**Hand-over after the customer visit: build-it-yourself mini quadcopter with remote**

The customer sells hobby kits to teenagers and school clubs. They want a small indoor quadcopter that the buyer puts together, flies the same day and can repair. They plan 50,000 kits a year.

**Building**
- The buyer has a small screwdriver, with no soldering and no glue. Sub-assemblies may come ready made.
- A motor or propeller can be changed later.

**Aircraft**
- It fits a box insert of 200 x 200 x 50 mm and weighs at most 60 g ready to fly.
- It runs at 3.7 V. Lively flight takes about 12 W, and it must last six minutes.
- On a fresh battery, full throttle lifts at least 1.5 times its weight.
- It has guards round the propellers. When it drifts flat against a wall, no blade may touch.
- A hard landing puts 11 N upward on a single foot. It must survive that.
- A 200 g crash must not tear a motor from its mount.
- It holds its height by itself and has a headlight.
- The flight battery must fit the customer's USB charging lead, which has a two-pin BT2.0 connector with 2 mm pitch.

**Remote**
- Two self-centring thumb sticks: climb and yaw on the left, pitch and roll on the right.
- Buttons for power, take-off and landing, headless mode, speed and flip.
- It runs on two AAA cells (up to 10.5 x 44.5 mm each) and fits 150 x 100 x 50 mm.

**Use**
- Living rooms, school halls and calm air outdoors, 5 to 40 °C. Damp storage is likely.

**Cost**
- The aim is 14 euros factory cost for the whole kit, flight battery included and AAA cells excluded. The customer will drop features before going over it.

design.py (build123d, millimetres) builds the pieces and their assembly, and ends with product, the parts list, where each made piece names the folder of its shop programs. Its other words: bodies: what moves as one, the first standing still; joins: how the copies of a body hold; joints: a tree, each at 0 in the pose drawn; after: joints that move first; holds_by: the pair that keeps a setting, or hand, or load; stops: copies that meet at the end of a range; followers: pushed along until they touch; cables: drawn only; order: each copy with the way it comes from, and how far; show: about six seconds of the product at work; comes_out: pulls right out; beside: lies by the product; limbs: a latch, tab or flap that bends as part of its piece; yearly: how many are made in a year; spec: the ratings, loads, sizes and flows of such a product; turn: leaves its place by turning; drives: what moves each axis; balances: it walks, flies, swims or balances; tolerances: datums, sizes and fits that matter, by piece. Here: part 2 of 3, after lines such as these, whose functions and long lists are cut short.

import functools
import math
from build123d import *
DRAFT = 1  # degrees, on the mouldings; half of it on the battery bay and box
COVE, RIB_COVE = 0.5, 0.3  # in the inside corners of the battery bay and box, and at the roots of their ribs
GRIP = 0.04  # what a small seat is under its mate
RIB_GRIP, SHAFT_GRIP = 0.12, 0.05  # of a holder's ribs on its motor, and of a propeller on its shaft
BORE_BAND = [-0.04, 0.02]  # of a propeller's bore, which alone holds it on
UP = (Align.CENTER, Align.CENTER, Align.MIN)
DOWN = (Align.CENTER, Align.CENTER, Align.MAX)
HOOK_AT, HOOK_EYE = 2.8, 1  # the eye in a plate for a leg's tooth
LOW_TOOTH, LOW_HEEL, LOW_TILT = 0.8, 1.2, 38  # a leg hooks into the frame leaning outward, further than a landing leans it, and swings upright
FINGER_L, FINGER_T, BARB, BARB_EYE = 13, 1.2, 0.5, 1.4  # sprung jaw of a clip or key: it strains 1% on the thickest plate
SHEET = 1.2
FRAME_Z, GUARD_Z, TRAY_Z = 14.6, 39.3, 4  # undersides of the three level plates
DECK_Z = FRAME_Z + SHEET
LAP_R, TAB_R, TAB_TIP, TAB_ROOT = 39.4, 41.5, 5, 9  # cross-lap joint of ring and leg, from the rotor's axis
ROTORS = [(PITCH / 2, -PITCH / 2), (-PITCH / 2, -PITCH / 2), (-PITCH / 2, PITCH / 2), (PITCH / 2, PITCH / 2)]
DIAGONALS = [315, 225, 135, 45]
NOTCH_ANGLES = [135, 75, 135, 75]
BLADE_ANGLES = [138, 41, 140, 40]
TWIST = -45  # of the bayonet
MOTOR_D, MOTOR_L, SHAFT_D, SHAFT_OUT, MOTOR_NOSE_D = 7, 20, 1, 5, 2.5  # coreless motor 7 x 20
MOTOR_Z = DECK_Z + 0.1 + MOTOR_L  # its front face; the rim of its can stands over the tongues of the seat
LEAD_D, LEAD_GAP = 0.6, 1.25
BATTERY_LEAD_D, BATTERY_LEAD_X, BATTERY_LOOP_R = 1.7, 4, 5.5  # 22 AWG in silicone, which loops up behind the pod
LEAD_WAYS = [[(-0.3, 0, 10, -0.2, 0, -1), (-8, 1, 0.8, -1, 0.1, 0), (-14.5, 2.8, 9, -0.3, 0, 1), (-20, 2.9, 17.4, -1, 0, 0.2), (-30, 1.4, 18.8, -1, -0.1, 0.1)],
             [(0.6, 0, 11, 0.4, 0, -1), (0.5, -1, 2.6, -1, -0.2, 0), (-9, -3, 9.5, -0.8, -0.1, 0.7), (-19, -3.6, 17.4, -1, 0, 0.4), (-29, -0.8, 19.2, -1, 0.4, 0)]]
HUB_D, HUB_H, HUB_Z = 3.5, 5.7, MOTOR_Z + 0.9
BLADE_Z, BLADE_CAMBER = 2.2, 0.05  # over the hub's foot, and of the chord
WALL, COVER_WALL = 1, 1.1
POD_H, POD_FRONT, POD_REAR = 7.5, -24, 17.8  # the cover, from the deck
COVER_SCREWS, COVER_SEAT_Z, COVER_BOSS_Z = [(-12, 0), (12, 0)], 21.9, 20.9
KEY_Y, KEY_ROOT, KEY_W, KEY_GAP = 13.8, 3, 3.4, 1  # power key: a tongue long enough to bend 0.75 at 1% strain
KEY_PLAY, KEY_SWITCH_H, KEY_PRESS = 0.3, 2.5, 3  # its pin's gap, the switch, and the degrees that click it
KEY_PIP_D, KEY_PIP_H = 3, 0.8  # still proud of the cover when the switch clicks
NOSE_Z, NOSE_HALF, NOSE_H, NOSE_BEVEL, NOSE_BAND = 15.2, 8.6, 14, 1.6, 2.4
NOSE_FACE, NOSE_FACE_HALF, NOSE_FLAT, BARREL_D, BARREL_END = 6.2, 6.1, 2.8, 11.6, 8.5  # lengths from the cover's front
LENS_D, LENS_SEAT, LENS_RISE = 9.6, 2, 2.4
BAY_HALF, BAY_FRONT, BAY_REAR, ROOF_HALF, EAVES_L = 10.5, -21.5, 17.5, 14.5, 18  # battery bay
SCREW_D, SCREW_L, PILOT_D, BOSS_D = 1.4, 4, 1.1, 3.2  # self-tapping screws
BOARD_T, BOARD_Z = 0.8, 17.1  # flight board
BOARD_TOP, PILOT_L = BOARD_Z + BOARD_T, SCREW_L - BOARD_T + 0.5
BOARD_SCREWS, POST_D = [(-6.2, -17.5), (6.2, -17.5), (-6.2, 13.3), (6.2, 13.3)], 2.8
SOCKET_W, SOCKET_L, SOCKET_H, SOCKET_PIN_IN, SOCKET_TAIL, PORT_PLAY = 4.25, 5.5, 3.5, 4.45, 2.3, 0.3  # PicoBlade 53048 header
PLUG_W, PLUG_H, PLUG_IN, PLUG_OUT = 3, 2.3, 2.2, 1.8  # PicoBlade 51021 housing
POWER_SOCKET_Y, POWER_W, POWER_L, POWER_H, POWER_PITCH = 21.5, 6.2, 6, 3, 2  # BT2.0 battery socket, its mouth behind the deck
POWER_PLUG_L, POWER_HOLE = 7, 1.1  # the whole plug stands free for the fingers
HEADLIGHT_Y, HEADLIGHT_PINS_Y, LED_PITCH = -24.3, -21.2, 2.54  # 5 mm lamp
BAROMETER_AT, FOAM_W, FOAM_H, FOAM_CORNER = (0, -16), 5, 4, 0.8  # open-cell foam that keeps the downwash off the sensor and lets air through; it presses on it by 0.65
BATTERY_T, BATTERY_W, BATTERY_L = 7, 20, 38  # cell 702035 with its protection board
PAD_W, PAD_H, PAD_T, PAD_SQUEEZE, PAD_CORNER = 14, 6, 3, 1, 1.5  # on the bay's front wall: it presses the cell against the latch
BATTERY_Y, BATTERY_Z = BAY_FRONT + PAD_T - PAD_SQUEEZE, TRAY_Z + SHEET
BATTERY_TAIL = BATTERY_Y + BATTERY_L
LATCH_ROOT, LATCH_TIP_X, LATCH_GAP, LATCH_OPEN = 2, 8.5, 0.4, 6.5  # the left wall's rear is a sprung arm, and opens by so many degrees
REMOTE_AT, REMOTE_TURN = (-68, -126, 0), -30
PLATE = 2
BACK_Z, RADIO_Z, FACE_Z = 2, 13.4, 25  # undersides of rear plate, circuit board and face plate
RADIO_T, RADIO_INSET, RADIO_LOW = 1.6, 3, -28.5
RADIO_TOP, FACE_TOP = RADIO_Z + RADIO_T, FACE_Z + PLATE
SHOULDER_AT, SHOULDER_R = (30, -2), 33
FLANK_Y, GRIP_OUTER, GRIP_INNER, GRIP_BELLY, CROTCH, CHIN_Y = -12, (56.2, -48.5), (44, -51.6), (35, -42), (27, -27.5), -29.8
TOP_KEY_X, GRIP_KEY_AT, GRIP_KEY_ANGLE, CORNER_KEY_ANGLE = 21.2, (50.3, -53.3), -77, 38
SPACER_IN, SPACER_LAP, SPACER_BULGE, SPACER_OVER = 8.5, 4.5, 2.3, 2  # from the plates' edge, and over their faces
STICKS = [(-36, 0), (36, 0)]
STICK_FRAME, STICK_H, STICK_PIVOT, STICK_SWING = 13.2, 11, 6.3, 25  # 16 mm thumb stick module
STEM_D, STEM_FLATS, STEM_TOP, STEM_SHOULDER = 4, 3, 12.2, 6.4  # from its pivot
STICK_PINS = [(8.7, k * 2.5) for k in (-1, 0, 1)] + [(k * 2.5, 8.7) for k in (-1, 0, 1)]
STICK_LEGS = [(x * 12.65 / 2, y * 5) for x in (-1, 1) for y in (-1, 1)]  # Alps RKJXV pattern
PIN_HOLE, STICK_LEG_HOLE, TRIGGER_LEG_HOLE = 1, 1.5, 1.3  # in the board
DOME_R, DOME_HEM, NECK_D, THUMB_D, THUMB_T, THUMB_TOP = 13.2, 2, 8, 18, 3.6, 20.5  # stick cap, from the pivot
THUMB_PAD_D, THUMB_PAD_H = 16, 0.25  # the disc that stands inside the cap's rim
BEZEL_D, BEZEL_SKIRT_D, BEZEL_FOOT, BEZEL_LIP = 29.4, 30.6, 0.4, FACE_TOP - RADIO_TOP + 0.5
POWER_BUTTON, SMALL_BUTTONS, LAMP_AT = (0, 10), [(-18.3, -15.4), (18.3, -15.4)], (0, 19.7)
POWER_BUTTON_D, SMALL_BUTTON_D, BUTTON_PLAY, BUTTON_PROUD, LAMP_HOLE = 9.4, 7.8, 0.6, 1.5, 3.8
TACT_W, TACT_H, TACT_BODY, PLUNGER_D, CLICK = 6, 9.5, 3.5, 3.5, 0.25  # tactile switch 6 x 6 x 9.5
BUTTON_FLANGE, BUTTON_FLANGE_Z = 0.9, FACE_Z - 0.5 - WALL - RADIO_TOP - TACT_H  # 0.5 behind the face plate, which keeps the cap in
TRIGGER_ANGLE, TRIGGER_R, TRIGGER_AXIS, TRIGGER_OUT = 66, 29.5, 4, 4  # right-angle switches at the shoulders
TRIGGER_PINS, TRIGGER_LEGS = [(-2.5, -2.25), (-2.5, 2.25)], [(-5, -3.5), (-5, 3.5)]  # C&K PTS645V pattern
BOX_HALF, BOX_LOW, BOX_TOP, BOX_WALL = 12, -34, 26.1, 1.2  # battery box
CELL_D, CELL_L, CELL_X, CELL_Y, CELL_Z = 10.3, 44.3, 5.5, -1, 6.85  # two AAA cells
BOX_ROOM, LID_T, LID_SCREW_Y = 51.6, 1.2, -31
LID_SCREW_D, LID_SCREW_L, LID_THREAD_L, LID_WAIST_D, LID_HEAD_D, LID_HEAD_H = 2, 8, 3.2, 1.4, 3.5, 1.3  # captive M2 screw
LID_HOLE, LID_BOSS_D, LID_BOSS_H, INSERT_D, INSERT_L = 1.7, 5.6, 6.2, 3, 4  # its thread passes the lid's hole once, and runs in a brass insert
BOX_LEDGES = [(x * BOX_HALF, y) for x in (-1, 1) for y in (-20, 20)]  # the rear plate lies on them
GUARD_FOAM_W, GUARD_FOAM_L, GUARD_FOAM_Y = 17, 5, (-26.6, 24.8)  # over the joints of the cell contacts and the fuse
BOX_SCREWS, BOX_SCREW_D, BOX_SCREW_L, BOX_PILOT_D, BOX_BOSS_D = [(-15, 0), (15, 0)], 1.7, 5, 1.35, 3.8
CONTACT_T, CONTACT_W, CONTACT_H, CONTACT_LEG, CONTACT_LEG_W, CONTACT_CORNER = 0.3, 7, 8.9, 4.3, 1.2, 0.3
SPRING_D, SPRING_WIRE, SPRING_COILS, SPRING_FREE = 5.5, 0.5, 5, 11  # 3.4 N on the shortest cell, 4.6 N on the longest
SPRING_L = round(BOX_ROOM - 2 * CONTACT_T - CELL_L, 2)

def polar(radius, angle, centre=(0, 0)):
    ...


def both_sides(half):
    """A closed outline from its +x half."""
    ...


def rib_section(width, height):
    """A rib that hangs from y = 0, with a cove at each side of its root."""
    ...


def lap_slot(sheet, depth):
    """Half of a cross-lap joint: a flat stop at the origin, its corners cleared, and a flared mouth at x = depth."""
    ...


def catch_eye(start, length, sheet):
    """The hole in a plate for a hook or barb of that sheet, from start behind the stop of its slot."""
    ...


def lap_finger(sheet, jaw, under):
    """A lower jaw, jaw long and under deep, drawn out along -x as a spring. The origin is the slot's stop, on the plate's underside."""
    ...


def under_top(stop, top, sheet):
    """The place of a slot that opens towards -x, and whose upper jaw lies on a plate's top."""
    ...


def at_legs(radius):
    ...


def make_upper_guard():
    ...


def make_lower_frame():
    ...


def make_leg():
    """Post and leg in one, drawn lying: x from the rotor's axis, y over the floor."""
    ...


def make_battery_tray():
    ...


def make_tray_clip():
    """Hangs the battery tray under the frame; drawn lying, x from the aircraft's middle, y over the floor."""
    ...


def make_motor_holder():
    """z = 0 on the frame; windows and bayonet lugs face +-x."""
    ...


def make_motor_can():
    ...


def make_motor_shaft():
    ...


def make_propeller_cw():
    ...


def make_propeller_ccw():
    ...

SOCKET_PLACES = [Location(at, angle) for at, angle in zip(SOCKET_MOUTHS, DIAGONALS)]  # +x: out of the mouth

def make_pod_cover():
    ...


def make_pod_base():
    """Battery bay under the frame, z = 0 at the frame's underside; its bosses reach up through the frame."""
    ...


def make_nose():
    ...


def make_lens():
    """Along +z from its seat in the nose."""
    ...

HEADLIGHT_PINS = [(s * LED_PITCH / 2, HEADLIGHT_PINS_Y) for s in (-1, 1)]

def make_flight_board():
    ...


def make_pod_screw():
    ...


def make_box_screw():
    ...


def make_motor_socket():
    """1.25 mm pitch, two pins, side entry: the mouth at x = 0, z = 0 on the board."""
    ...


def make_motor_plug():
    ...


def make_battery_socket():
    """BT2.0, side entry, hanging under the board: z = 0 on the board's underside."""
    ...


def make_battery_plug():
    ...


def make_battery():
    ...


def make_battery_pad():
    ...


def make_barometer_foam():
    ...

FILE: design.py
def make_headlight():
    """5 mm lamp with its legs formed up into the board; it shines along -y, z = 0 on its axis."""
    with BuildPart() as lamp:
        with BuildSketch(Plane.XZ):
            Circle(2.9)
        extrude(amount=1)
        with BuildSketch(Plane.XZ):
            Circle(2.5)
        extrude(amount=8.6)
        fillet(lamp.edges().group_by(Axis.Y)[0], 2.4)
        reach = HEADLIGHT_PINS_Y - HEADLIGHT_Y
        with Locations(*[(x, 0) for x, _ in HEADLIGHT_PINS]):
            Box(0.5, reach, 0.5, align=(Align.CENTER, Align.MIN, Align.CENTER))
        with Locations(*[(x, reach, -0.25) for x, _ in HEADLIGHT_PINS]):
            Box(0.5, 0.5, BOARD_TOP - NOSE_Z + 0.7, align=UP)
    return lamp.part


def make_key_switch_body():
    with BuildPart() as body:
        Box(4, 3, 1.8, align=UP)
        Box(4.8, 1.2, 0.3, align=UP)  # terminals
        with Locations((0, 0, 1.8)):
            Hole(0.85, 1.2)
    return body.part


def make_key_switch_button():
    with BuildPart() as button:
        with Locations((0, 0, KEY_SWITCH_H)):
            Cylinder(0.8, 1.9 - CLICK, align=DOWN)
    return button.part


# ---- Remote
def remote_outline():
    top, side = SHOULDER_AT[1] + SHOULDER_R, SHOULDER_AT[0] + SHOULDER_R
    with BuildSketch() as outline:
        with BuildLine():
            Line((0, top), (SHOULDER_AT[0], top))
            CenterArc(SHOULDER_AT, SHOULDER_R, 0, 90)
            Line((side, SHOULDER_AT[1]), (side, FLANK_Y))
            flank = TangentArc((side, FLANK_Y), GRIP_OUTER, tangent=(0, -1))
            TangentArc(GRIP_OUTER, GRIP_INNER, tangent=flank % 1)
            ThreePointArc(GRIP_INNER, GRIP_BELLY, CROTCH)
            TangentArc((0, CHIN_Y), CROTCH, tangent=(1, 0))
            mirror(about=Plane.YZ)
        make_face()
        fillet([v for v in outline.vertices() if math.dist((abs(v.X), v.Y), CROTCH) < 0.01], 0.6)
    return outline.sketch


def mirrored(at, angle):
    return [Location((-at[0], at[1]), 180 - angle), Location(at, angle)]


# Where the spacer keys cross the plates' edge; +x points outward
UPPER_KEYS = [*mirrored((TOP_KEY_X, SHOULDER_AT[1] + SHOULDER_R), 90), *mirrored((SHOULDER_AT[0] + SHOULDER_R, 0), 0)]
GRIP_KEYS = mirrored(GRIP_KEY_AT, GRIP_KEY_ANGLE)
CORNER_KEYS = mirrored(polar(SHOULDER_R, CORNER_KEY_ANGLE, SHOULDER_AT), CORNER_KEY_ANGLE)
TRIGGERS = mirrored(polar(TRIGGER_R, TRIGGER_ANGLE, SHOULDER_AT), TRIGGER_ANGLE)
CONTACT_PLACES = [Location((x, CELL_Y + end * BOX_ROOM / 2), 90 - end * 90) for x in (-CELL_X, CELL_X) for end in (-1, 1)]  # +y: into the end wall
CONTACT_PINS = [tuple((place * Pos(0, -CONTACT_T / 2)).position)[:2] for place in CONTACT_PLACES]
CONTACT_OUTLINE = [(CONTACT_W / 2, -CONTACT_H), (CONTACT_W / 2, 0), (CONTACT_LEG_W / 2, 0), (CONTACT_LEG_W / 2, CONTACT_LEG)]
CELL_PLACES = [Pos(s * CELL_X, CELL_Y + s * (BOX_ROOM / 2 - CONTACT_T), CELL_Z) * Rot(s * 90, 0, 0) for s in (-1, 1)]  # +z: from the spring to the plus pole
LAMP_PINS = [(LAMP_AT[0] + s * LED_PITCH / 2, LAMP_AT[1]) for s in (-1, 1)]


def key_slots(places):
    with BuildSketch() as slots:
        with Locations(*[place * Pos(-SPACER_LAP, 0) for place in places]):
            add(lap_slot(PLATE, SPACER_LAP))
    return slots.sketch


def make_face_plate():
    with BuildPart() as plate:
        with BuildSketch():
            add(remote_outline())
            add(key_slots(UPPER_KEYS + GRIP_KEYS), mode=Mode.SUBTRACT)
            for places, d in ((STICKS, BEZEL_D + 0.3), ([POWER_BUTTON], POWER_BUTTON_D + BUTTON_PLAY), (SMALL_BUTTONS, SMALL_BUTTON_D + BUTTON_PLAY), ([LAMP_AT], LAMP_HOLE)):
                with Locations(*places):
                    Circle(d / 2, mode=Mode.SUBTRACT)
        extrude(amount=PLATE)
    return plate.part


def make_rear_plate():
    with BuildPart() as plate:
        with BuildSketch():
            add(remote_outline())
            add(key_slots(UPPER_KEYS + GRIP_KEYS + CORNER_KEYS), mode=Mode.SUBTRACT)
            with Locations(*[place * Pos(-SPACER_LAP, 0) for place in UPPER_KEYS + GRIP_KEYS + CORNER_KEYS]):
                add(catch_eye(FINGER_L, BARB_EYE, PLATE), mode=Mode.SUBTRACT)
            with Locations((0, BOX_TOP + 0.3)):  # the battery box passes
                RectangleRounded(2 * BOX_HALF + 0.6, 70, 0.8, align=(Align.CENTER, Align.MAX), mode=Mode.SUBTRACT)
        extrude(amount=PLATE)
    return plate.part


def make_radio_board():
    radius = SHOULDER_R - RADIO_INSET
    top, side = SHOULDER_AT[1] + radius, SHOULDER_AT[0] + radius
    with BuildPart() as board:
        with BuildSketch() as plan:
            Polygon(*both_sides([(BOX_HALF, RADIO_LOW), (CROTCH[0], RADIO_LOW + 4), (side - 5, RADIO_LOW + 4), (side, FLANK_Y), (side, top)]), align=None)
            fillet(plan.vertices().group_by(Axis.Y)[-1], radius)
            add(key_slots(UPPER_KEYS + CORNER_KEYS), mode=Mode.SUBTRACT)
            with Locations(*BOX_SCREWS):
                Circle(1, mode=Mode.SUBTRACT)
            with Locations(*CONTACT_PINS):
                Circle(0.75, mode=Mode.SUBTRACT)
            for places, pins, d in ((STICKS, STICK_PINS, PIN_HOLE), (STICKS, STICK_LEGS, STICK_LEG_HOLE), (TRIGGERS, TRIGGER_PINS, PIN_HOLE), (TRIGGERS, TRIGGER_LEGS, TRIGGER_LEG_HOLE)):
                with Locations(*places):
                    with Locations(*pins):
                        Circle(d / 2, mode=Mode.SUBTRACT)
            with Locations(*LAMP_PINS):
                Circle(0.45, mode=Mode.SUBTRACT)
        extrude(amount=RADIO_T)
    return board.part


def spacer_key(top, bulge, plates):
    """Drawn lying: x outward from the plates' edge, y across the plates."""
    with BuildPart() as key:
        with BuildSketch() as side:
            with BuildLine():
                back = Polyline((0, 0), (-SPACER_IN, 0), (-SPACER_IN, top), (0, top))
                ThreePointArc(back @ 1, (bulge, top / 2), back @ 0)
            make_face()
            fillet(side.vertices().group_by(Axis.X)[-1], 2)
            fillet(side.vertices().group_by(Axis.X)[0], 0.5)
            for z, thickness in plates:
                with Locations(under_top(-SPACER_LAP, z + thickness, thickness)):
                    add(lap_slot(thickness, SPACER_IN - SPACER_LAP), mode=Mode.SUBTRACT)
            with Locations((-SPACER_LAP, BACK_Z)):
                add(lap_finger(PLATE, SPACER_IN - SPACER_LAP, BACK_Z))
        extrude(amount=PLATE)
    return key.part


def make_spacer_key():
    return spacer_key(FACE_TOP + SPACER_OVER, SPACER_BULGE, [(BACK_Z, PLATE), (RADIO_Z, RADIO_T), (FACE_Z, PLATE)])


def make_corner_key():
    """Ends under the face plate, and props it."""
    return spacer_key(FACE_Z, 0.8, [(BACK_Z, PLATE), (RADIO_Z, RADIO_T)])


def make_stick_frame():
    """z = 0 on the board. The edges of its top window stop the stem."""
    swing = math.radians(STICK_SWING)
    window = 2 * ((STICK_H - STICK_PIVOT) * math.tan(swing) + STEM_D / 2 / math.cos(swing))
    with BuildPart() as frame:
        Box(STICK_FRAME, STICK_FRAME, STICK_H, align=UP)
        with Locations((0, 0, 1.5)):
            Box(STICK_FRAME - 1.2, STICK_FRAME - 1.2, STICK_H - 2, align=UP, mode=Mode.SUBTRACT)
        with Locations((0, 0, STICK_H)):
            Box(window, window, 2, mode=Mode.SUBTRACT)
        with PolarLocations(STICK_FRAME / 2 + 1.4, 2, 0, 180):
            Box(2.8, 9.4, STICK_H - 0.6, align=UP)  # the two potentiometers
        with Locations((0, 0, STICK_PIVOT)):
            Cylinder(1.04, STICK_FRAME, rotation=(0, 90, 0), mode=Mode.SUBTRACT)
        with Locations(*STICK_PINS):
            Box(0.6, 0.6, RADIO_T + 1, align=DOWN)
        with Locations(*STICK_LEGS):
            Box(0.5, 1.2, RADIO_T + 1, align=DOWN)
    return frame.part


def make_stick_yoke():
    with BuildPart() as yoke:
        Cylinder(1, STICK_FRAME - 0.1, rotation=(0, 90, 0))
        Box(STICK_FRAME - 1.3, 7, 3)
        Box(8.4, 4.6, 3, mode=Mode.SUBTRACT)
        Cylinder(0.84, 7, rotation=(90, 0, 0), mode=Mode.SUBTRACT)
    return yoke.part


def make_stick_stem():
    with BuildPart() as stem:
        Cylinder(STEM_D / 2, STEM_TOP, align=UP)
        with Locations(*[(0, s * (STEM_FLATS / 2 + 1), STEM_SHOULDER) for s in (-1, 1)]):
            Box(STEM_D, 2, STEM_TOP, align=UP, mode=Mode.SUBTRACT)
        Cylinder(2.3, 4.5, rotation=(90, 0, 0))
        Cylinder(0.8, 7, rotation=(90, 0, 0))
    return stem.part


def stick_cap_room():
    """Under the dome and in the socket; z = 0 at the stick's pivot."""
    inner, hem, boss = DOME_R - 1.1, DOME_HEM, 3.3
    with BuildPart() as room:
        with BuildSketch(Plane.XZ):
            with BuildLine():
                edge = Polyline((math.sqrt(inner**2 - hem**2), hem), (0, hem), (0, STEM_SHOULDER + 2.2), (boss - 0.1, STEM_SHOULDER + 2.2), (boss, math.sqrt(inner**2 - boss**2)))
                RadiusArc(edge @ 1, edge @ 0, inner)
            make_face()
        revolve()
        with BuildSketch(Plane.XY.offset(STEM_SHOULDER)):
            Circle((STEM_D - GRIP) / 2)
            Rectangle(STEM_D, STEM_FLATS - GRIP, mode=Mode.INTERSECT)
        extrude(amount=STEM_TOP - STEM_SHOULDER)
        with Locations((0, 0, STEM_TOP)):
            Cone(1.4, 1.3, THUMB_TOP - STEM_TOP - 2.6, align=UP)
    return room.part


def make_stick_cap():
    hem, neck, under, rim = DOME_HEM, NECK_D / 2, THUMB_TOP - THUMB_T, THUMB_TOP - 0.6
    with BuildPart() as cap:
        with BuildSketch(Plane.XZ) as section:
            with BuildLine():
                head = Polyline((math.sqrt(DOME_R**2 - hem**2), hem), (0, hem), (0, THUMB_TOP))
                crown = TangentArc(head @ 1, (THUMB_PAD_D / 2, rim + THUMB_PAD_H), tangent=(1, 0))
                stalk = Polyline(crown @ 1, (THUMB_PAD_D / 2, rim), (THUMB_D / 2, rim), (THUMB_D / 2, under + 0.6), (neck, under), (neck, math.sqrt(DOME_R**2 - neck**2)))
                RadiusArc(stalk @ 1, head @ 0, DOME_R)
            make_face()
            fillet([v for v in section.vertices() if v.Y > DOME_R - 1 and v.X > 1 and abs(v.X - THUMB_PAD_D / 2) > 0.01], 0.8)
        revolve()
        add(stick_cap_room(), mode=Mode.SUBTRACT)
    return cap.part


def make_stick_bezel():
    """Bonded into the face plate from behind; z = 0 on the board, which it clears."""
    ball, shoulder, lip = DOME_R + 0.5, FACE_Z - RADIO_TOP, BEZEL_LIP
    mouth = math.sqrt(ball**2 - (lip - 0.5 - STICK_PIVOT) ** 2)
    with BuildPart() as bezel:
        with BuildSketch(Plane.XZ):
            with BuildLine():
                wall = Polyline((ball, STICK_PIVOT + 0.3), (ball + 0.5, BEZEL_FOOT), (BEZEL_SKIRT_D / 2 + 0.1, BEZEL_FOOT), (BEZEL_SKIRT_D / 2 - 0.1, shoulder), (BEZEL_D / 2, shoulder), (BEZEL_D / 2 - 0.05, lip - 1), (mouth + 0.7, lip - 0.1))
                TangentArc(wall @ 1, (mouth, lip - 0.5), tangent=wall % 1)  # a conical face, rolled in at the mouth
                RadiusArc((mouth, lip - 0.5), wall @ 0, ball)
            make_face()
        revolve()
    return bezel.part


def button_cap(d):
    """z = 0 on the plunger's top."""
    under, top = BUTTON_FLANGE_Z + WALL, FACE_TOP + BUTTON_PROUD - RADIO_TOP - TACT_H
    socket, r = (PLUNGER_D - GRIP) / 2, d / 2
    with BuildPart() as cap:
        with BuildSketch(Plane.XZ) as section:
            with BuildLine():
                side = Polyline((0, top - 0.8), (0, top - 2), (socket - 0.6, top - 2), (socket - 0.5, 0), (socket, 0), (socket, -1.7), (socket + 0.2, -2), (socket + 1.1, -2), (socket + 1.2, BUTTON_FLANGE_Z),
                                (r + BUTTON_FLANGE, BUTTON_FLANGE_Z), (r + BUTTON_FLANGE, under), (r, under), (r - 0.08, top), (r - 1.1, top), (r - 1.2, top - 0.3))
                TangentArc(side @ 0, side @ 1, tangent=(1, 0))  # dished for the finger, inside a raised rim
            make_face()
            fillet(section.vertices().group_by(Axis.Y)[-1].sort_by(Axis.X)[-1], 0.5)
        revolve()
    return cap.part


def make_power_button():
    return button_cap(POWER_BUTTON_D)


def make_small_button():
    return button_cap(SMALL_BUTTON_D)


def make_tact_body():
    with BuildPart() as body:
        Box(TACT_W, TACT_W, TACT_BODY, align=UP)
        with GridLocations(0, 4.5, 1, 2):
            Box(9, 0.7, 0.3, align=UP)  # terminals
        with Locations((0, 0, TACT_BODY)):
            Hole(PLUNGER_D / 2 + 0.05, 2)
    return body.part


def make_tact_plunger():
    with BuildPart() as plunger:
        with Locations((0, 0, TACT_H)):
            Cylinder(PLUNGER_D / 2, TACT_H - TACT_BODY + 2 - CLICK, align=DOWN)
        chamfer(plunger.edges().group_by(Axis.Z)[-1], 0.15)
    return plunger.part


def make_trigger_body():
    """Right-angle tactile switch: its face at x = 0, z = 0 on the board."""
    with BuildPart() as body:
        Box(TACT_BODY, 7.4, 7.2, align=(Align.MAX, Align.CENTER, Align.MIN))
        with Locations((-TACT_BODY, -3.5), (-TACT_BODY, 3.5)):
            Box(2, 0.4, 6, align=(Align.MAX, Align.CENTER, Align.MIN))  # steel bracket
        with Locations((0, 0, TRIGGER_AXIS)):
            Cylinder(PLUNGER_D / 2 + 0.05, 4, rotation=(0, 90, 0), mode=Mode.SUBTRACT)
        with Locations(*TRIGGER_PINS):
            Box(0.3, 0.7, RADIO_T + 1.2, align=DOWN)
        with Locations(*TRIGGER_LEGS):
            Box(1, 0.4, RADIO_T + 1.2, align=DOWN)
    return body.part


def make_trigger_plunger():
    with BuildPart() as plunger:
        with BuildSketch(Plane.YZ.offset(TRIGGER_OUT)):
            with Locations((0, TRIGGER_AXIS)):
                Circle(PLUNGER_D / 2)
        extrude(amount=CLICK - TRIGGER_OUT - 2)
        fillet(plunger.edges().group_by(Axis.X)[-1], 0.4)
    return plunger.part


def make_lamp():
    """3 mm lamp on its spacer, z = 0 on the board."""
    flange = FACE_TOP + 0.6 - RADIO_TOP - 5.2
    with BuildPart() as lamp:
        with Locations((0, 0, flange)):
            Cylinder(1.5, 5.2, align=UP)
        fillet(lamp.edges().group_by(Axis.Z)[-1], 1.4)
        Cylinder(2, flange + 1, align=UP)
        with GridLocations(LED_PITCH, 0, 2, 1):
            Box(0.5, 0.5, RADIO_T, align=DOWN)
    return lamp.part


BOX_H = RADIO_Z  # from the board's back, z = 0, down to the lid's face
LID_BOSS_Z = LID_BOSS_H - BOX_H


def box_rooms():
    """The room for the cells and the pocket for the lid's screw."""
    with BuildPart() as rooms:
        with BuildSketch(Plane.XY.offset(-WALL)):
            with Locations((0, CELL_Y)):
                Rectangle(2 * (BOX_HALF - BOX_WALL), BOX_ROOM)
            with Locations((0, CELL_Y - BOX_ROOM / 2 - BOX_WALL)):
                Rectangle(2 * (BOX_HALF - BOX_WALL), CELL_Y - BOX_ROOM / 2 - BOX_LOW - 2 * BOX_WALL, align=(Align.CENTER, Align.MAX))
        extrude(amount=WALL - BOX_H, taper=-DRAFT / 2)
        fillet(rooms.edges() - rooms.edges().group_by(Axis.Z)[0], COVE)
    return rooms.part


def tongue_slot():
    with BuildPart() as slot:
        with Locations((0, CELL_Y + BOX_ROOM / 2 - 0.5, LID_T - BOX_H)):
            Box(4.4, 3, 1.2, align=(Align.CENTER, Align.MIN, Align.MIN))
    return slot.part


def make_battery_box():
    with BuildPart() as box:
        with BuildSketch():
            with Locations((0, (BOX_LOW + BOX_TOP) / 2)):
                RectangleRounded(2 * BOX_HALF, BOX_TOP - BOX_LOW, 0.8)
        extrude(amount=-BOX_H, taper=DRAFT / 2)
        add(box_rooms(), mode=Mode.SUBTRACT)
        with Locations((0, CELL_Y + BOX_ROOM / 2 + 0.1, -BOX_H)):  # the lid lies on the side walls
            Box(30, 70, LID_T, align=(Align.CENTER, Align.MAX, Align.MIN), mode=Mode.SUBTRACT)
        add(tongue_slot(), mode=Mode.SUBTRACT)
        with BuildSketch(Plane.XY.offset(LID_BOSS_Z)):  # the lid's boss slides out here
            with Locations((0, BOX_LOW)):
                Rectangle(LID_BOSS_D + 0.4, 3)
        extrude(amount=-LID_BOSS_H, taper=-DRAFT / 2, mode=Mode.SUBTRACT)
        with BuildSketch(Plane.XZ.offset(-CELL_Y)):  # rib between the cells
            with Locations((0, -WALL)):
                add(rib_section(0.9, 2.6))
        extrude(amount=18, both=True)
        with Locations((0, LID_SCREW_Y, -WALL)):
            Cone(INSERT_D / 2 + 1.1, INSERT_D / 2 + 1.2, -WALL - LID_BOSS_Z, align=DOWN)
        with BuildSketch(Plane.XY.offset(-WALL)):  # ties the boss to both walls
            with Locations((0, (BOX_LOW + CELL_Y - BOX_ROOM / 2) / 2)):
                Rectangle(2.8, CELL_Y - BOX_ROOM / 2 - BOX_LOW - BOX_WALL)
        extrude(amount=LID_BOSS_Z + WALL, taper=DRAFT / 2)
        with Locations((0, LID_SCREW_Y, LID_BOSS_Z)):
            Cylinder((INSERT_D - GRIP) / 2, INSERT_L + 1.5, align=UP, mode=Mode.SUBTRACT)
        with BuildSketch():
            with Locations(*[(x + math.copysign(0.6, x), y) for x, y in BOX_LEDGES]):
                Rectangle(2.4, 1.1)
        extrude(amount=BACK_Z + PLATE - BOX_H, taper=DRAFT / 2)
        for x, y in BOX_SCREWS:
            with Locations((x, y)):
                Cone(BOX_BOSS_D / 2 - 0.1, BOX_BOSS_D / 2, 4.6, align=DOWN)
            with Locations((x - math.copysign(2.4, x), y)):
                Box(2, 1.6, 2.8, align=DOWN)
            with Locations((x, y)):
                Hole(BOX_PILOT_D / 2, 5)
        with Locations(*[place * Pos(0, -0.3) for place in CONTACT_PLACES]):
            Box(CONTACT_LEG_W + 0.8, 0.6, WALL + COVE, align=DOWN, mode=Mode.SUBTRACT)
        with Locations(LAMP_AT):  # room for the lamp's solder joints
            Box(5, 2.6, WALL, align=DOWN, mode=Mode.SUBTRACT)
    return box.part


def make_battery_lid():
    """z = 0 on its outer face."""
    end = CELL_Y + BOX_ROOM / 2
    with BuildPart() as lid:
        with BuildSketch() as plan:
            with Locations((0, BOX_LOW + 0.1)):
                Rectangle(2 * BOX_HALF - 0.2, end - BOX_LOW - 0.1, align=(Align.CENTER, Align.MIN))
            fillet(plan.vertices().group_by(Axis.Y)[0], 0.8)
        extrude(amount=LID_T)
        with Locations((0, end + 0.2 - 1.2, LID_T)):
            Box(4, 4, 1, align=UP)  # tongue
        with Locations((-CELL_X, CELL_Y, LID_T), (CELL_X, CELL_Y, LID_T)):
            Box(0.7, 32, CELL_Z - CELL_D / 2 - LID_T, align=UP)  # the cells lie on these ribs
        with Locations((0, LID_SCREW_Y, LID_T)):
            Cone(LID_BOSS_D / 2, LID_BOSS_D / 2 - 0.1, LID_BOSS_H - LID_T, align=UP)
        with Locations(Location((0, LID_SCREW_Y, 0), (180, 0, 0))):
            CounterBoreHole(LID_HOLE / 2, LID_HEAD_D / 2 + 0.15, LID_HEAD_H, LID_BOSS_H)
        with Locations((0, LID_SCREW_Y, LID_BOSS_H)):  # the loosened screw draws its thread back into this pocket, whose rim bears on the insert
            Cone(LID_SCREW_D / 2 + 0.1, LID_SCREW_D / 2 + 0.15, LID_BOSS_H - LID_HEAD_H - WALL, align=DOWN, mode=Mode.SUBTRACT)
    return lid.part


def make_lid_screw():
    with BuildPart() as screw:
        Cylinder(LID_HEAD_D / 2, LID_HEAD_H, align=UP)
        fillet(screw.edges().group_by(Axis.Z)[-1], 0.6)
        Cylinder(LID_WAIST_D / 2, LID_SCREW_L, align=DOWN)
        with Locations((0, 0, -LID_SCREW_L)):
            Cylinder(LID_SCREW_D / 2, LID_THREAD_L, align=UP)
        with BuildSketch(Plane.XY.offset(LID_HEAD_H)):  # cross recess
            Rectangle(2, 0.5)
            Rectangle(0.5, 2)
        extrude(amount=-0.9, mode=Mode.SUBTRACT)
    return screw.part


def make_lid_insert():
    with BuildPart() as insert:
        Cylinder(INSERT_D / 2, INSERT_L, align=DOWN)
        Hole(LID_SCREW_D / 2)
    return insert.part


def make_guard_foam():
    """Stands from the board to the face plate, which lies on it until the keys are in."""
    with BuildPart() as foam:
        with BuildSketch():
            RectangleRounded(GUARD_FOAM_W, GUARD_FOAM_L, FOAM_CORNER)
        extrude(amount=FACE_Z - RADIO_TOP)
    return foam.part


def make_cell():
    with BuildPart() as cell:
        Cylinder(CELL_D / 2, CELL_L - 1.2, align=UP)
        chamfer(cell.edges().filter_by(GeomType.CIRCLE), 0.4)
        Cylinder(1.85, CELL_L, align=UP)
    return cell.part


def make_cell_contact():
    """Its back lies on the end wall, y = 0; z = 0 where the cove of the box's floor begins, the leg goes up through the board."""
    with BuildPart() as contact:
        with BuildSketch(Plane.XZ) as blank:
            Polygon(*both_sides(CONTACT_OUTLINE), align=None)
            fillet(blank.vertices(), CONTACT_CORNER)
        extrude(amount=CONTACT_T)
    return contact.part


def make_cell_spring():
    with BuildPart() as spring:
        Cylinder(SPRING_D / 2, SPRING_L, align=UP)
        Hole(SPRING_D / 2 - SPRING_WIRE)
    return spring.part


REMOTE = Location(REMOTE_AT, REMOTE_TURN)
UPRIGHT = Rot(90, 0, 0)  # stands a piece that is drawn lying on its edge


def on_edge(place, sheet):
    return place * UPRIGHT * Pos(0, 0, -sheet / 2)


if __name__ == "__main__":
    leg, clip, holder, can, shaft = make_leg(), make_tray_clip(), make_motor_holder(), make_motor_can(), make_motor_shaft()
    clockwise, anticlockwise = make_propeller_cw(), make_propeller_ccw()
    pod_screw, socket, plug = make_pod_screw(), make_motor_socket(), make_motor_plug()
    spacer, corner, bezel, stick_cap, small_button = make_spacer_key(), make_corner_key(), make_stick_bezel(), make_stick_cap(), make_small_button()
    stick_frame, stick_yoke, stick_stem = make_stick_frame(), make_stick_yoke(), make_stick_stem()
    tact, plunger, trigger, trigger_plunger = make_tact_body(), make_tact_plunger(), make_trigger_body(), make_trigger_plunger()
    box_screw, cell, contact, spring, guard_foam = make_box_screw(), make_cell(), make_cell_contact(), make_cell_spring(), make_guard_foam()
    radio_top = REMOTE * Pos(0, 0, RADIO_TOP)
    assembly = Compound(children=[
        Pos(0, 0, FRAME_Z) * make_lower_frame(),  # Lower frame-1

        Pos(0, 0, GUARD_Z) * make_upper_guard(),  # Upper guard-1
        *[on_edge(place, SHEET) * leg for place in at_legs(0)],  # Leg
        Pos(0, 0, TRAY_Z) * make_battery_tray(),  # Battery tray-1
        *[on_edge(Rot(0, 0, angle), SHEET) * clip for angle in (0, 180)],  # Tray clip
        *[Location((*at, DECK_Z), angle + TWIST) * holder for at, angle in zip(ROTORS, NOTCH_ANGLES)],  # Motor holder
        *[Pos(*at, MOTOR_Z) * can for at in ROTORS],  # Motor can
        *[Pos(*at, MOTOR_Z) * shaft for at in ROTORS],  # Motor shaft
        *[Location((*ROTORS[k], HUB_Z), BLADE_ANGLES[k]) * clockwise for k in (0, 2)],  # Propeller CW
        *[Location((*ROTORS[k], HUB_Z), BLADE_ANGLES[k]) * anticlockwise for k in (1, 3)],  # Propeller CCW
        Pos(0, 0, FRAME_Z) * make_pod_base(),  # Pod base-1
        Pos(0, 0, DECK_Z) * make_pod_cover(),  # Pod cover-1
        Pos(0, POD_FRONT, NOSE_Z) * UPRIGHT * make_nose(),  # Nose-1
        Pos(0, POD_FRONT - BARREL_END + LENS_SEAT, NOSE_Z) * UPRIGHT * make_lens(),  # Lens-1
        Pos(0, 0, BOARD_Z) * make_flight_board(),  # Flight board-1
        *[Pos(*at, BOARD_TOP) * pod_screw for at in BOARD_SCREWS],  # Pod screw
        *[Pos(*at, COVER_SEAT_Z) * pod_screw for at in COVER_SCREWS],  # Pod screw
        *[Pos(0, 0, BOARD_TOP) * place * socket for place in SOCKET_PLACES],  # Motor socket
        *[Pos(0, 0, BOARD_TOP) * place * plug for place in SOCKET_PLACES],  # Motor plug
        Pos(0, 0, BOARD_Z) * make_battery_socket(),  # Battery socket-1
        Pos(0, 0, BOARD_Z) * make_battery_plug(),  # Battery plug-1
        Pos(0, BATTERY_Y, BATTERY_Z) * make_battery(),  # Battery-1
        Pos(0, BAY_FRONT + PAD_T, BATTERY_Z + BATTERY_T / 2) * UPRIGHT * make_battery_pad(),  # Battery pad-1
        Pos(*BAROMETER_AT, DECK_Z + POD_H - COVER_WALL - FOAM_H) * make_barometer_foam(),  # Barometer foam-1
        Pos(0, HEADLIGHT_Y, NOSE_Z) * make_headlight(),  # Headlight-1
        Pos(0, KEY_Y, BOARD_TOP) * make_key_switch_body(),  # Key switch body-1
        Pos(0, KEY_Y, BOARD_TOP) * make_key_switch_button(),  # Key switch button-1
        REMOTE * Pos(0, 0, BACK_Z) * make_rear_plate(),  # Rear plate-1
        REMOTE * Pos(0, 0, RADIO_Z) * make_radio_board(),  # Radio board-1
        REMOTE * Pos(0, 0, FACE_Z) * make_face_plate(),  # Face plate-1
        *[on_edge(REMOTE * place, PLATE) * spacer for place in UPPER_KEYS + GRIP_KEYS],  # Spacer key
        *[on_edge(REMOTE * place, PLATE) * corner for place in CORNER_KEYS],  # Corner key
        *[radio_top * Pos(at) * stick_frame for at in STICKS],  # Stick frame
        *[radio_top * Pos(*at, STICK_PIVOT) * stick_yoke for at in STICKS],  # Stick yoke
        *[radio_top * Pos(*at, STICK_PIVOT) * stick_stem for at in STICKS],  # Stick stem
        *[radio_top * Pos(*at, STICK_PIVOT) * stick_cap for at in STICKS],  # Stick cap
        *[radio_top * Pos(at) * bezel for at in STICKS],  # Stick bezel
        *[radio_top * Pos(at) * tact for at in (POWER_BUTTON, *SMALL_BUTTONS)],  # Tact body
        *[radio_top * Pos(at) * plunger for at in (POWER_BUTTON, *SMALL_BUTTONS)],  # Tact plunger
        radio_top * Pos(*POWER_BUTTON, TACT_H) * make_power_button(),  # Power button-1
        *[radio_top * Pos(*at, TACT_H) * small_button for at in SMALL_BUTTONS],  # Small button
        *[radio_top * place * trigger for place in TRIGGERS],  # Trigger body
        *[radio_top * place * trigger_plunger for place in TRIGGERS],  # Trigger plunger
        radio_top * Pos(LAMP_AT) * make_lamp(),  # Lamp-1
        REMOTE * Pos(0, 0, RADIO_Z) * make_battery_box(),  # Battery box-1
        REMOTE * make_battery_lid(),  # Battery lid-1
        *[REMOTE * Pos(0, 0, RADIO_Z - WALL - COVE) * place * contact for place in CONTACT_PLACES],  # Cell contact
        *[REMOTE * place * spring for place in CELL_PLACES],  # Cell spring
        *[REMOTE * place * Pos(0, 0, SPRING_L) * cell for place in CELL_PLACES],  # Cell
        *[radio_top * Pos(at) * box_screw for at in BOX_SCREWS],  # Box screw
        *[radio_top * Pos(0, y) * guard_foam for y in GUARD_FOAM_Y],  # Guard foam
        REMOTE * Pos(0, LID_SCREW_Y, LID_BOSS_H) * Rot(180, 0, 0) * make_lid_insert(),  # Lid insert-1
        REMOTE * Pos(0, LID_SCREW_Y, LID_HEAD_H) * Rot(180, 0, 0) * make_lid_screw(),  # Lid screw-1
    ])

BLACK = "#101010 plastic"
LAMINATE = {"material": "FR4", "finish": "#121212 plastic"}  # glass-epoxy under black solder mask
MOTOR = "coreless motor 7 x 20, shaft 1, 3.7 V, 48000 rpm"  # two of each hand: red and blue leads turn clockwise, white and black anticlockwise
STICK = "thumb stick module 16 mm, two 10k potentiometers, self-centring springs"
TACT = "push switch for boards, 6 mm square, tall plunger, 1.6 N"
BATTERY = "lithium polymer pouch cell 702035, 3.7 V, 380 mAh, 25C (50C in bursts), with protection board, thermistor and BT2.0 plug"
TRIGGER = "tactile switch 6 x 6, right angle, through-hole, 1.6 N"
KEY_SWITCH = "tactile switch 3 x 4 x 2.5, surface mount, 1.6 N"

ROTOR_NAMES = ["front left rotor", "front right rotor", "rear right rotor", "rear left rotor"]
PROPELLERS = ["Propeller CW-1", "Propeller CCW-1", "Propeller CW-2", "Propeller CCW-2"]
SIDES = ["left", "right"]
STICK_AXES = [("climb", "yaw"), ("pitch", "roll")]
BUTTONS = [("power button", "Power button-1", POWER_BUTTON), ("take-off button", "Small button-1", SMALL_BUTTONS[0]), ("headless button", "Small button-2", SMALL_BUTTONS[1])]
TRIGGER_NAMES = ["speed button", "flip button"]


def copies(name, *numbers):
    return [f"{name}-{n}" for n in numbers]


def point(place, x=0, y=0, z=0):
    return [round(v, 3) for v in (place * Pos(x, y, z)).position]


def heading(place, x=1, y=0, z=0):
    return [round(v, 5) for v in (place * Pos(x, y, z)).position - place.position]


FROM_ABOVE, FROM_BELOW = [0, 0, 1], [0, 0, -1]


def motor_lead(k, side, colour):
    """From the motor's brush cap down in a slack loop, up beside the inner spoke and into its plug."""
    rotor, socket = Location(ROTORS[k], DIAGONALS[k]), SOCKET_PLACES[k]
    beside = math.copysign(1, ROTORS[k][0] * ROTORS[k][1]) * -1
    apart = side * (LEAD_D + 0.05) / 2
    way = [(point(rotor, 0, side * 1.2, MOTOR_Z - MOTOR_L + 0.4), FROM_BELOW)]
    way += [(point(rotor, x, beside * y + apart, z), heading(rotor, dx, beside * dy, dz)) for x, y, z, dx, dy, dz in LEAD_WAYS[k % 2]]
    way += [(point(socket, PLUG_OUT, side * LEAD_GAP / 2, BOARD_TOP + SOCKET_H / 2), heading(socket, -1))]
    return {"d": LEAD_D, "finish": f"{colour} plastic", "through": [["airframe", *stop] for stop in way]}


def battery_lead(side, colour):
    plug, high = POWER_SOCKET_Y + POWER_PLUG_L, BOARD_Z - POWER_H / 2
    out, pin = side * BATTERY_LEAD_X, side * POWER_PITCH / 2
    way = [([out, BATTERY_TAIL, BATTERY_Z + 2], [0, 1, 0]), ([out, plug, high - 2 * BATTERY_LOOP_R], [0, 1, 0]),
           ([(out + pin) / 2, plug + BATTERY_LOOP_R, high - BATTERY_LOOP_R], [pin - out, 0, 2 * BATTERY_LOOP_R]), ([pin, plug, high], [0, -1, 0])]
    return {"d": BATTERY_LEAD_D, "finish": f"{colour} rubber", "through": [["battery", *stop] for stop in way]}


def leg_step(k):
    """It is hooked into the lower frame leaning outward, and swung upright until the guard's ring snaps behind its upper tooth."""
    place = at_legs(LAP_R - HOOK_AT / 2)[k]
    return {"put": [f"Leg-{k + 1}"], "from": heading(place), "travel": 8, "turn": {"at": point(place, 0, 0, FRAME_Z + SHEET / 2), "axis": heading(place, 0, 1), "angle": LOW_TILT}}


REMOTE_PIECES = ["Rear plate-1", "Radio board-1", "Face plate-1", *copies("Spacer key", *range(1, 7)), *copies("Corner key", 1, 2), *copies("Stick frame", 1, 2),
                 *copies("Tact body", 1, 2, 3), *copies("Trigger body", 1, 2), "Lamp-1", "Battery box-1", "Battery lid-1", "Lid insert-1", "Lid screw-1", *copies("Cell contact", 1, 2, 3, 4),
                 *[copy for name in ("Stick yoke", "Stick stem", "Stick cap", "Stick bezel", "Small button", "Trigger plunger", "Cell", "Cell spring", "Box screw", "Guard foam") for copy in copies(name, 1, 2)],
                 *copies("Tact plunger", 1, 2, 3), "Power button-1"]

product = {
    "name": "DIY mini quadcopter kit with remote",
    "yearly": 50000,
    "pieces": {
        "Lower frame": {"folder": "lower_frame", **LAMINATE},
        "Upper guard": {"folder": "upper_guard", **LAMINATE},
        "Leg": {"folder": "leg", **LAMINATE},
        "Battery tray": {"folder": "battery_tray", **LAMINATE},
        "Tray clip": {"folder": "tray_clip", **LAMINATE},
        "Motor holder": {"folder": "motor_holder", "material": "PA6", "finish": BLACK},
        "Propeller CW": {"folder": "propeller_cw", "material": "PP", "finish": "#4aa3f5 plastic"},
        "Propeller CCW": {"folder": "propeller_ccw", "material": "PP", "finish": "#4aa3f5 plastic"},
        "Pod base": {"folder": "pod_base", "material": "ABS", "finish": BLACK},
        "Pod cover": {"folder": "pod_cover", "material": "ABS", "finish": "#242426 plastic"},
        "Nose": {"folder": "nose", "material": "ABS", "finish": "#242426 plastic"},
        "Lens": {"folder": "lens", "material": "PC", "finish": "clear"},
        "Flight board": {"folder": "flight_board", "material": "FR4", "finish": "green plastic"},
        "Battery pad": {"folder": "battery_pad", "material": "foam", "finish": "black foam"},
        "Barometer foam": {"folder": "barometer_foam", "material": "foam", "finish": "black foam"},
        "Rear plate": {"folder": "rear_plate", **LAMINATE},
        "Radio board": {"folder": "radio_board", **LAMINATE},
        "Face plate": {"folder": "face_plate", **LAMINATE},
        "Spacer key": {"folder": "spacer_key", **LAMINATE},
        "Corner key": {"folder": "corner_key", **LAMINATE},
        "Stick cap": {"folder": "stick_cap", "material": "ABS", "finish": "#2c2c2e plastic"},
        "Stick bezel": {"folder": "stick_bezel", "material": "ABS", "finish": "gold"},
        "Power button": {"folder": "power_button", "material": "ABS", "finish": "#1c1c1e plastic"},
        "Small button": {"folder": "small_button", "material": "ABS", "finish": "#1c1c1e plastic"},
        "Battery box": {"folder": "battery_box", "material": "ABS", "finish": BLACK},
        "Battery lid": {"folder": "battery_lid", "material": "ABS", "finish": BLACK},
        "Cell contact": {"folder": "cell_contact", "material": "brass C260", "finish": "nickel"},
        "Cell spring": {"folder": "cell_spring", "material": "spring steel", "finish": "nickel"},
        "Guard foam": {"folder": "guard_foam", "material": "foam", "finish": "black foam"},
        "Motor can": {"bought": MOTOR, "material": "steel, nickel plated", "finish": "nickel", "grams": 3.31},
        "Motor shaft": {"bought": MOTOR, "material": "stainless steel", "finish": "steel", "grams": 0.18},
        "Motor socket": {"bought": "socket PicoBlade 53048, 1.25 mm pitch, 2 pins, side entry, 2 A", "material": "PA6", "finish": "white plastic", "grams": 0.08},
        "Motor plug": {"bought": "plug PicoBlade 51021, 1.25 mm pitch, 2 pins, keyed, 2 A", "material": "PA6", "finish": "white plastic", "grams": 0.06},
        "Battery": {"bought": BATTERY, "material": "foil pouch, lithium polymer", "finish": "silver foil", "grams": 10.5},
        "Battery socket": {"bought": "battery socket BT2.0, 2 mm pitch, side entry, 9 A (15 A in bursts)", "material": "PA6", "finish": "white plastic", "grams": 0.25},
        "Battery plug": {"bought": BATTERY, "material": "PA6", "finish": "white plastic", "grams": 0.3},
        "Headlight": {"bought": "LED 5 mm white, 3 V 20 mA, formed legs", "material": "epoxy", "finish": "white plastic", "grams": 0.3},
        "Key switch body": {"bought": KEY_SWITCH, "material": "PA6", "finish": "steel", "grams": 0.04},
        "Key switch button": {"bought": KEY_SWITCH, "material": "POM", "finish": "white plastic", "grams": 0.01},
        "Pod screw": {"bought": f"TAPPING {SCREW_D}x{SCREW_L}"},
        "Box screw": {"bought": f"TAPPING {BOX_SCREW_D}x{BOX_SCREW_L}"},
        "Lid screw": {"bought": f"captive screw M{LID_SCREW_D} x {LID_SCREW_L}, pan head, waisted shank", "material": "steel", "finish": "zinc steel", "grams": 0.2,
                      "threads": [{"male": True, "d": LID_SCREW_D, "pitch": 0.4, "from": [0, 0, LID_THREAD_L - LID_SCREW_L], "to": [0, 0, -LID_SCREW_L]}]},
        "Lid insert": {"bought": f"INSERT M{LID_SCREW_D}x{INSERT_L}"},
        "Stick frame": {"bought": STICK, "material": "steel", "finish": "steel", "grams": 3.6},
        "Stick yoke": {"bought": STICK, "material": "POM", "finish": "white plastic", "grams": 0.2},
        "Stick stem": {"bought": STICK, "material": "POM", "finish": "black plastic", "grams": 0.3},
        "Tact body": {"bought": TACT, "material": "PA6", "finish": "black plastic", "grams": 0.25},
        "Tact plunger": {"bought": TACT, "material": "POM", "finish": "grey plastic", "grams": 0.1},
        "Trigger body": {"bought": TRIGGER, "material": "PA6", "finish": "black plastic", "grams": 0.4},
        "Trigger plunger": {"bought": TRIGGER, "material": "POM", "finish": "grey plastic", "grams": 0.08},
        "Lamp": {"bought": "LED 3 mm red, 2 V 5 mA, on a spacer", "material": "epoxy", "finish": "#f02814 plastic", "grams": 0.25},
        "Cell": {"bought": "CELL AAA"},
    },
    "bodies": {
        "airframe": ["Lower frame-1"],  # also takes the fixed pieces of the remote, which only the radio links to it
        **{name: [f"Motor shaft-{k + 1}", PROPELLERS[k]] for k, name in enumerate(ROTOR_NAMES)},
        "battery": ["Battery-1", "Battery plug-1"],  # the plug hangs on its leads and is pulled first
        "key switch": ["Key switch button-1"],
        **{f"{side} yoke": [f"Stick yoke-{k + 1}"] for k, side in enumerate(SIDES)},
        **{f"{side} stick": [f"Stick stem-{k + 1}", f"Stick cap-{k + 1}"] for k, side in enumerate(SIDES)},
        **{name: [f"Tact plunger-{k + 1}", cap] for k, (name, cap, _) in enumerate(BUTTONS)},
        **{name: [f"Trigger plunger-{k + 1}"] for k, name in enumerate(TRIGGER_NAMES)},
    },
    "joins": [
        *[[leg, plate, "snap"] for leg in copies("Leg", *range(1, 9)) for plate in ("Lower frame-1", "Upper guard-1")],
        *[[clip, "Battery tray-1", "snap"] for clip in copies("Tray clip", 1, 2)],
        *[[f"Motor holder-{n}", "Lower frame-1", "snap"] for n in (1, 2, 3, 4)],  # a bayonet: lugs carry the thrust, a stop and two detents the torque
        *[[f"Motor holder-{n}", f"Motor can-{n}", "press"] for n in (1, 2, 3, 4)],
        *[[propeller, f"Motor shaft-{k + 1}", "press"] for k, propeller in enumerate(PROPELLERS)],
        *[[part, "Flight board-1", "solder"] for part in (*copies("Motor socket", 1, 2, 3, 4), "Battery socket-1", "Headlight-1", "Key switch body-1")],
        *[[f"Motor plug-{n}", f"Motor socket-{n}", "press"] for n in (1, 2, 3, 4)],  # held by the plug's friction lock
        ["Lens-1", "Nose-1", "glue"],  # with its pad to one side, clear of the headlight
        ["Battery pad-1", "Pod base-1", "glue"],
        ["Barometer foam-1", "Pod cover-1", "glue"],
        *[[key, "Rear plate-1", "snap"] for key in (*copies("Spacer key", *range(1, 7)), *copies("Corner key", 1, 2))],
        *[[foam, "Radio board-1", "glue"] for foam in copies("Guard foam", 1, 2)],
        ["Lid insert-1", "Battery box-1", "press"],
        ["Battery box-1", "Rear plate-1", "rests"],  # on its ledges; the keys' slots shut in the board and the face plate
        *[["Face plate-1", seat, "rests"] for seat in (*copies("Corner key", 1, 2), *copies("Guard foam", 1, 2))],
        *[[part, "Radio board-1", "solder"] for part in (*copies("Stick frame", 1, 2), *copies("Tact body", 1, 2, 3), *copies("Trigger body", 1, 2), "Lamp-1", *copies("Cell contact", 1, 2, 3, 4))],
        *[[f"Stick cap-{n}", f"Stick stem-{n}", "press"] for n in (1, 2)],
        *[[f"Stick bezel-{n}", "Face plate-1", "glue"] for n in (1, 2)],
        *[[f"Cell spring-{k + 1}", f"Cell contact-{n}", "solder"] for k, n in enumerate((1, 4))],
        *[[f"Cell-{n}", "Battery lid-1", "rests"] for n in (1, 2)],  # in any other attitude its spring holds it against the plus contact
        *[[cap, f"Tact plunger-{k + 1}", "press"] for k, (_, cap, _) in enumerate(BUTTONS)],
    ],
    "joints": [
        *[{"name": name, "type": "hinge", "on": "airframe", "moves": name, "at": [*ROTORS[k], MOTOR_Z], "axis": [0, 0, 1]} for k, name in enumerate(ROTOR_NAMES)],
        {"name": "battery", "type": "slide", "on": "airframe", "moves": "battery", "at": [0, 0, BATTERY_Z], "axis": [0, 1, 0], "range": [0, 45], "comes_out": True,
         "holds_by": ["Pod base-1", "Battery-1"], "after": {"battery latch": LATCH_OPEN}},
        {"name": "key switch", "type": "slide", "on": "airframe", "moves": "key switch", "at": [0, KEY_Y, BOARD_TOP + KEY_SWITCH_H], "axis": FROM_BELOW, "range": [0, CLICK]},
        # The sticks' own springs centre them when the thumb lets go
        *[{"name": name, "type": "hinge", "on": on, "moves": moves, "at": point(REMOTE, *STICKS[k], RADIO_TOP + STICK_PIVOT), "axis": heading(REMOTE, *axis), "range": [-STICK_SWING, STICK_SWING], "holds_by": "hand"}
          for k, side in enumerate(SIDES) for name, on, moves, axis in ((STICK_AXES[k][0], "airframe", f"{side} yoke", (-1, 0)), (STICK_AXES[k][1], f"{side} yoke", f"{side} stick", (0, 1)))],
        *[{"name": name, "type": "slide", "on": "airframe", "moves": name, "at": point(REMOTE, *at, RADIO_TOP + TACT_H), "axis": FROM_BELOW, "range": [0, CLICK]} for name, _, at in BUTTONS],
        *[{"name": name, "type": "slide", "on": "airframe", "moves": name, "at": point(REMOTE * place, 0, 0, RADIO_TOP + TRIGGER_AXIS), "axis": heading(REMOTE * place, -1), "range": [0, CLICK]}
          for name, place in zip(TRIGGER_NAMES, TRIGGERS)],
    ],
    "limbs": [{"name": "power key", "of": "Pod cover-1", "box": [[-KEY_W / 2 - 0.4, KEY_ROOT + 0.3, 4], [KEY_W / 2 + 0.4, KEY_Y + KEY_W / 2 + 0.2, POD_H + KEY_PIP_H + 0.1]],
               "at": [0, KEY_ROOT + 0.3, DECK_Z + POD_H - COVER_WALL / 2], "axis": [-1, 0, 0], "range": [0, KEY_PRESS]},
              {"name": "battery latch", "of": "Pod base-1", "box": [[LATCH_TIP_X - 0.5, LATCH_ROOT + 0.2, BATTERY_Z - FRAME_Z], [ROOF_HALF, BATTERY_TAIL + 7, -WALL - LATCH_GAP / 2]],
               "at": [BAY_HALF + WALL / 2, LATCH_ROOT + 0.2, BATTERY_Z + BATTERY_T / 2], "axis": FROM_BELOW, "range": [0, LATCH_OPEN]}],
    "followers": [{"joint": "key switch", "between": ["Key switch button-1", "power key"], "toward": -1}],
    "stops": [{"joint": name, "at": end * STICK_SWING, "between": [f"Stick stem-{k + 1}", f"Stick frame-{k + 1}"]} for k in (0, 1) for name in STICK_AXES[k] for end in (-1, 1)],
    # Direct drive, 0.74 mN m/A and 1.25 ohm. Hover takes 0.142 N, 0.8 mN m and 1.1 A a rotor at 15,100 rpm. At 3.7 V it reaches 19,300 rpm, 1.25 mN m, 1.75 A and 0.23 N:
    # 1.6 times the aircraft's weight in all, and 1.3 times on a half-spent cell that sags. The peak is the torque at the start.
    "drives": [{"joint": name, "by": [f"Motor can-{k + 1}", f"Motor shaft-{k + 1}"], "rated": 0.001, "peak": 0.002, "speed": 19300 * 6, "brake": False} for k, name in enumerate(ROTOR_NAMES)],
    "tolerances": {name: {"features": [{"at": [0, 0, BLADE_Z], "d": SHAFT_D - SHAFT_GRIP, "size": BORE_BAND}]} for name in ("Propeller CW", "Propeller CCW")},
    "balances": True,
    "beside": REMOTE_PIECES,
    # Aircraft: VBAT, 3.7 V from the cell through its protection board, two 22 AWG leads and the BT2.0 plug (9 A): 3 A in hover, 7 A at full throttle, 8 A at the limit. The cell is charged outside the aircraft.
    #   Each motor: VBAT, 1.1 A in hover and 1.75 A at full throttle, switched low-side by a CSD16327Q3 with a flyback diode and a shunt, through a 1.25 mm plug (2 A) and two 28 AWG leads.
    #     All four sockets have plus (red or white) on pin 1, and the switched lead (blue or black) on pin 2.
    #     The controller reads each shunt through an INA4180, at 0.75 V an ampere. It lets the starting current (2.7 A) pass for 0.1 s and then holds the motor to 2 A; a rotor that stays at that limit for 0.3 s is jammed.
    #   +3V0, 40 mA, from a regulator on VBAT: controller, current amplifier, motion sensor and barometer (I2C), radio (SPI) with its chip aerial, power key. Headlight and status lamp: VBAT, 14 mA, by a transistor.
    #   There is no brake, encoder or stop button: the controller turns off all four gates at the power key, after landing, at a jammed rotor or when the link is lost; the gates have pull-downs.
    # Remote: 3 V, 60 mA, from two AAA cells with a resetting fuse between them, through a reverse-blocking transistor: controller, radio with its chip aerial, four stick potentiometers, five buttons, lamp and buzzer.
    "cables": [
        *[motor_lead(k, side, colour) for k in range(4) for side, colour in zip((-1, 1), (("red", "blue"), ("white", "black"))[k % 2])],
        battery_lead(-1, "red"),
        battery_lead(1, "black"),
    ],
    "order": [
        {"put": ["Battery tray-1"]},
        {"group": "bay", "steps": [{"put": ["Pod base-1"]}, {"put": ["Battery pad-1"], "path": [[0, 2, 0], [0, 0, -10]]}]},
        {"put": ["@bay"], "from": FROM_ABOVE, "travel": 5},
        {"put": ["Lower frame-1"], "from": FROM_ABOVE, "travel": 10},
        *[{"put": [f"Tray clip-{n}"], "from": [way, 0, 0], "travel": 18} for n, way in ((1, 1), (2, -1))],
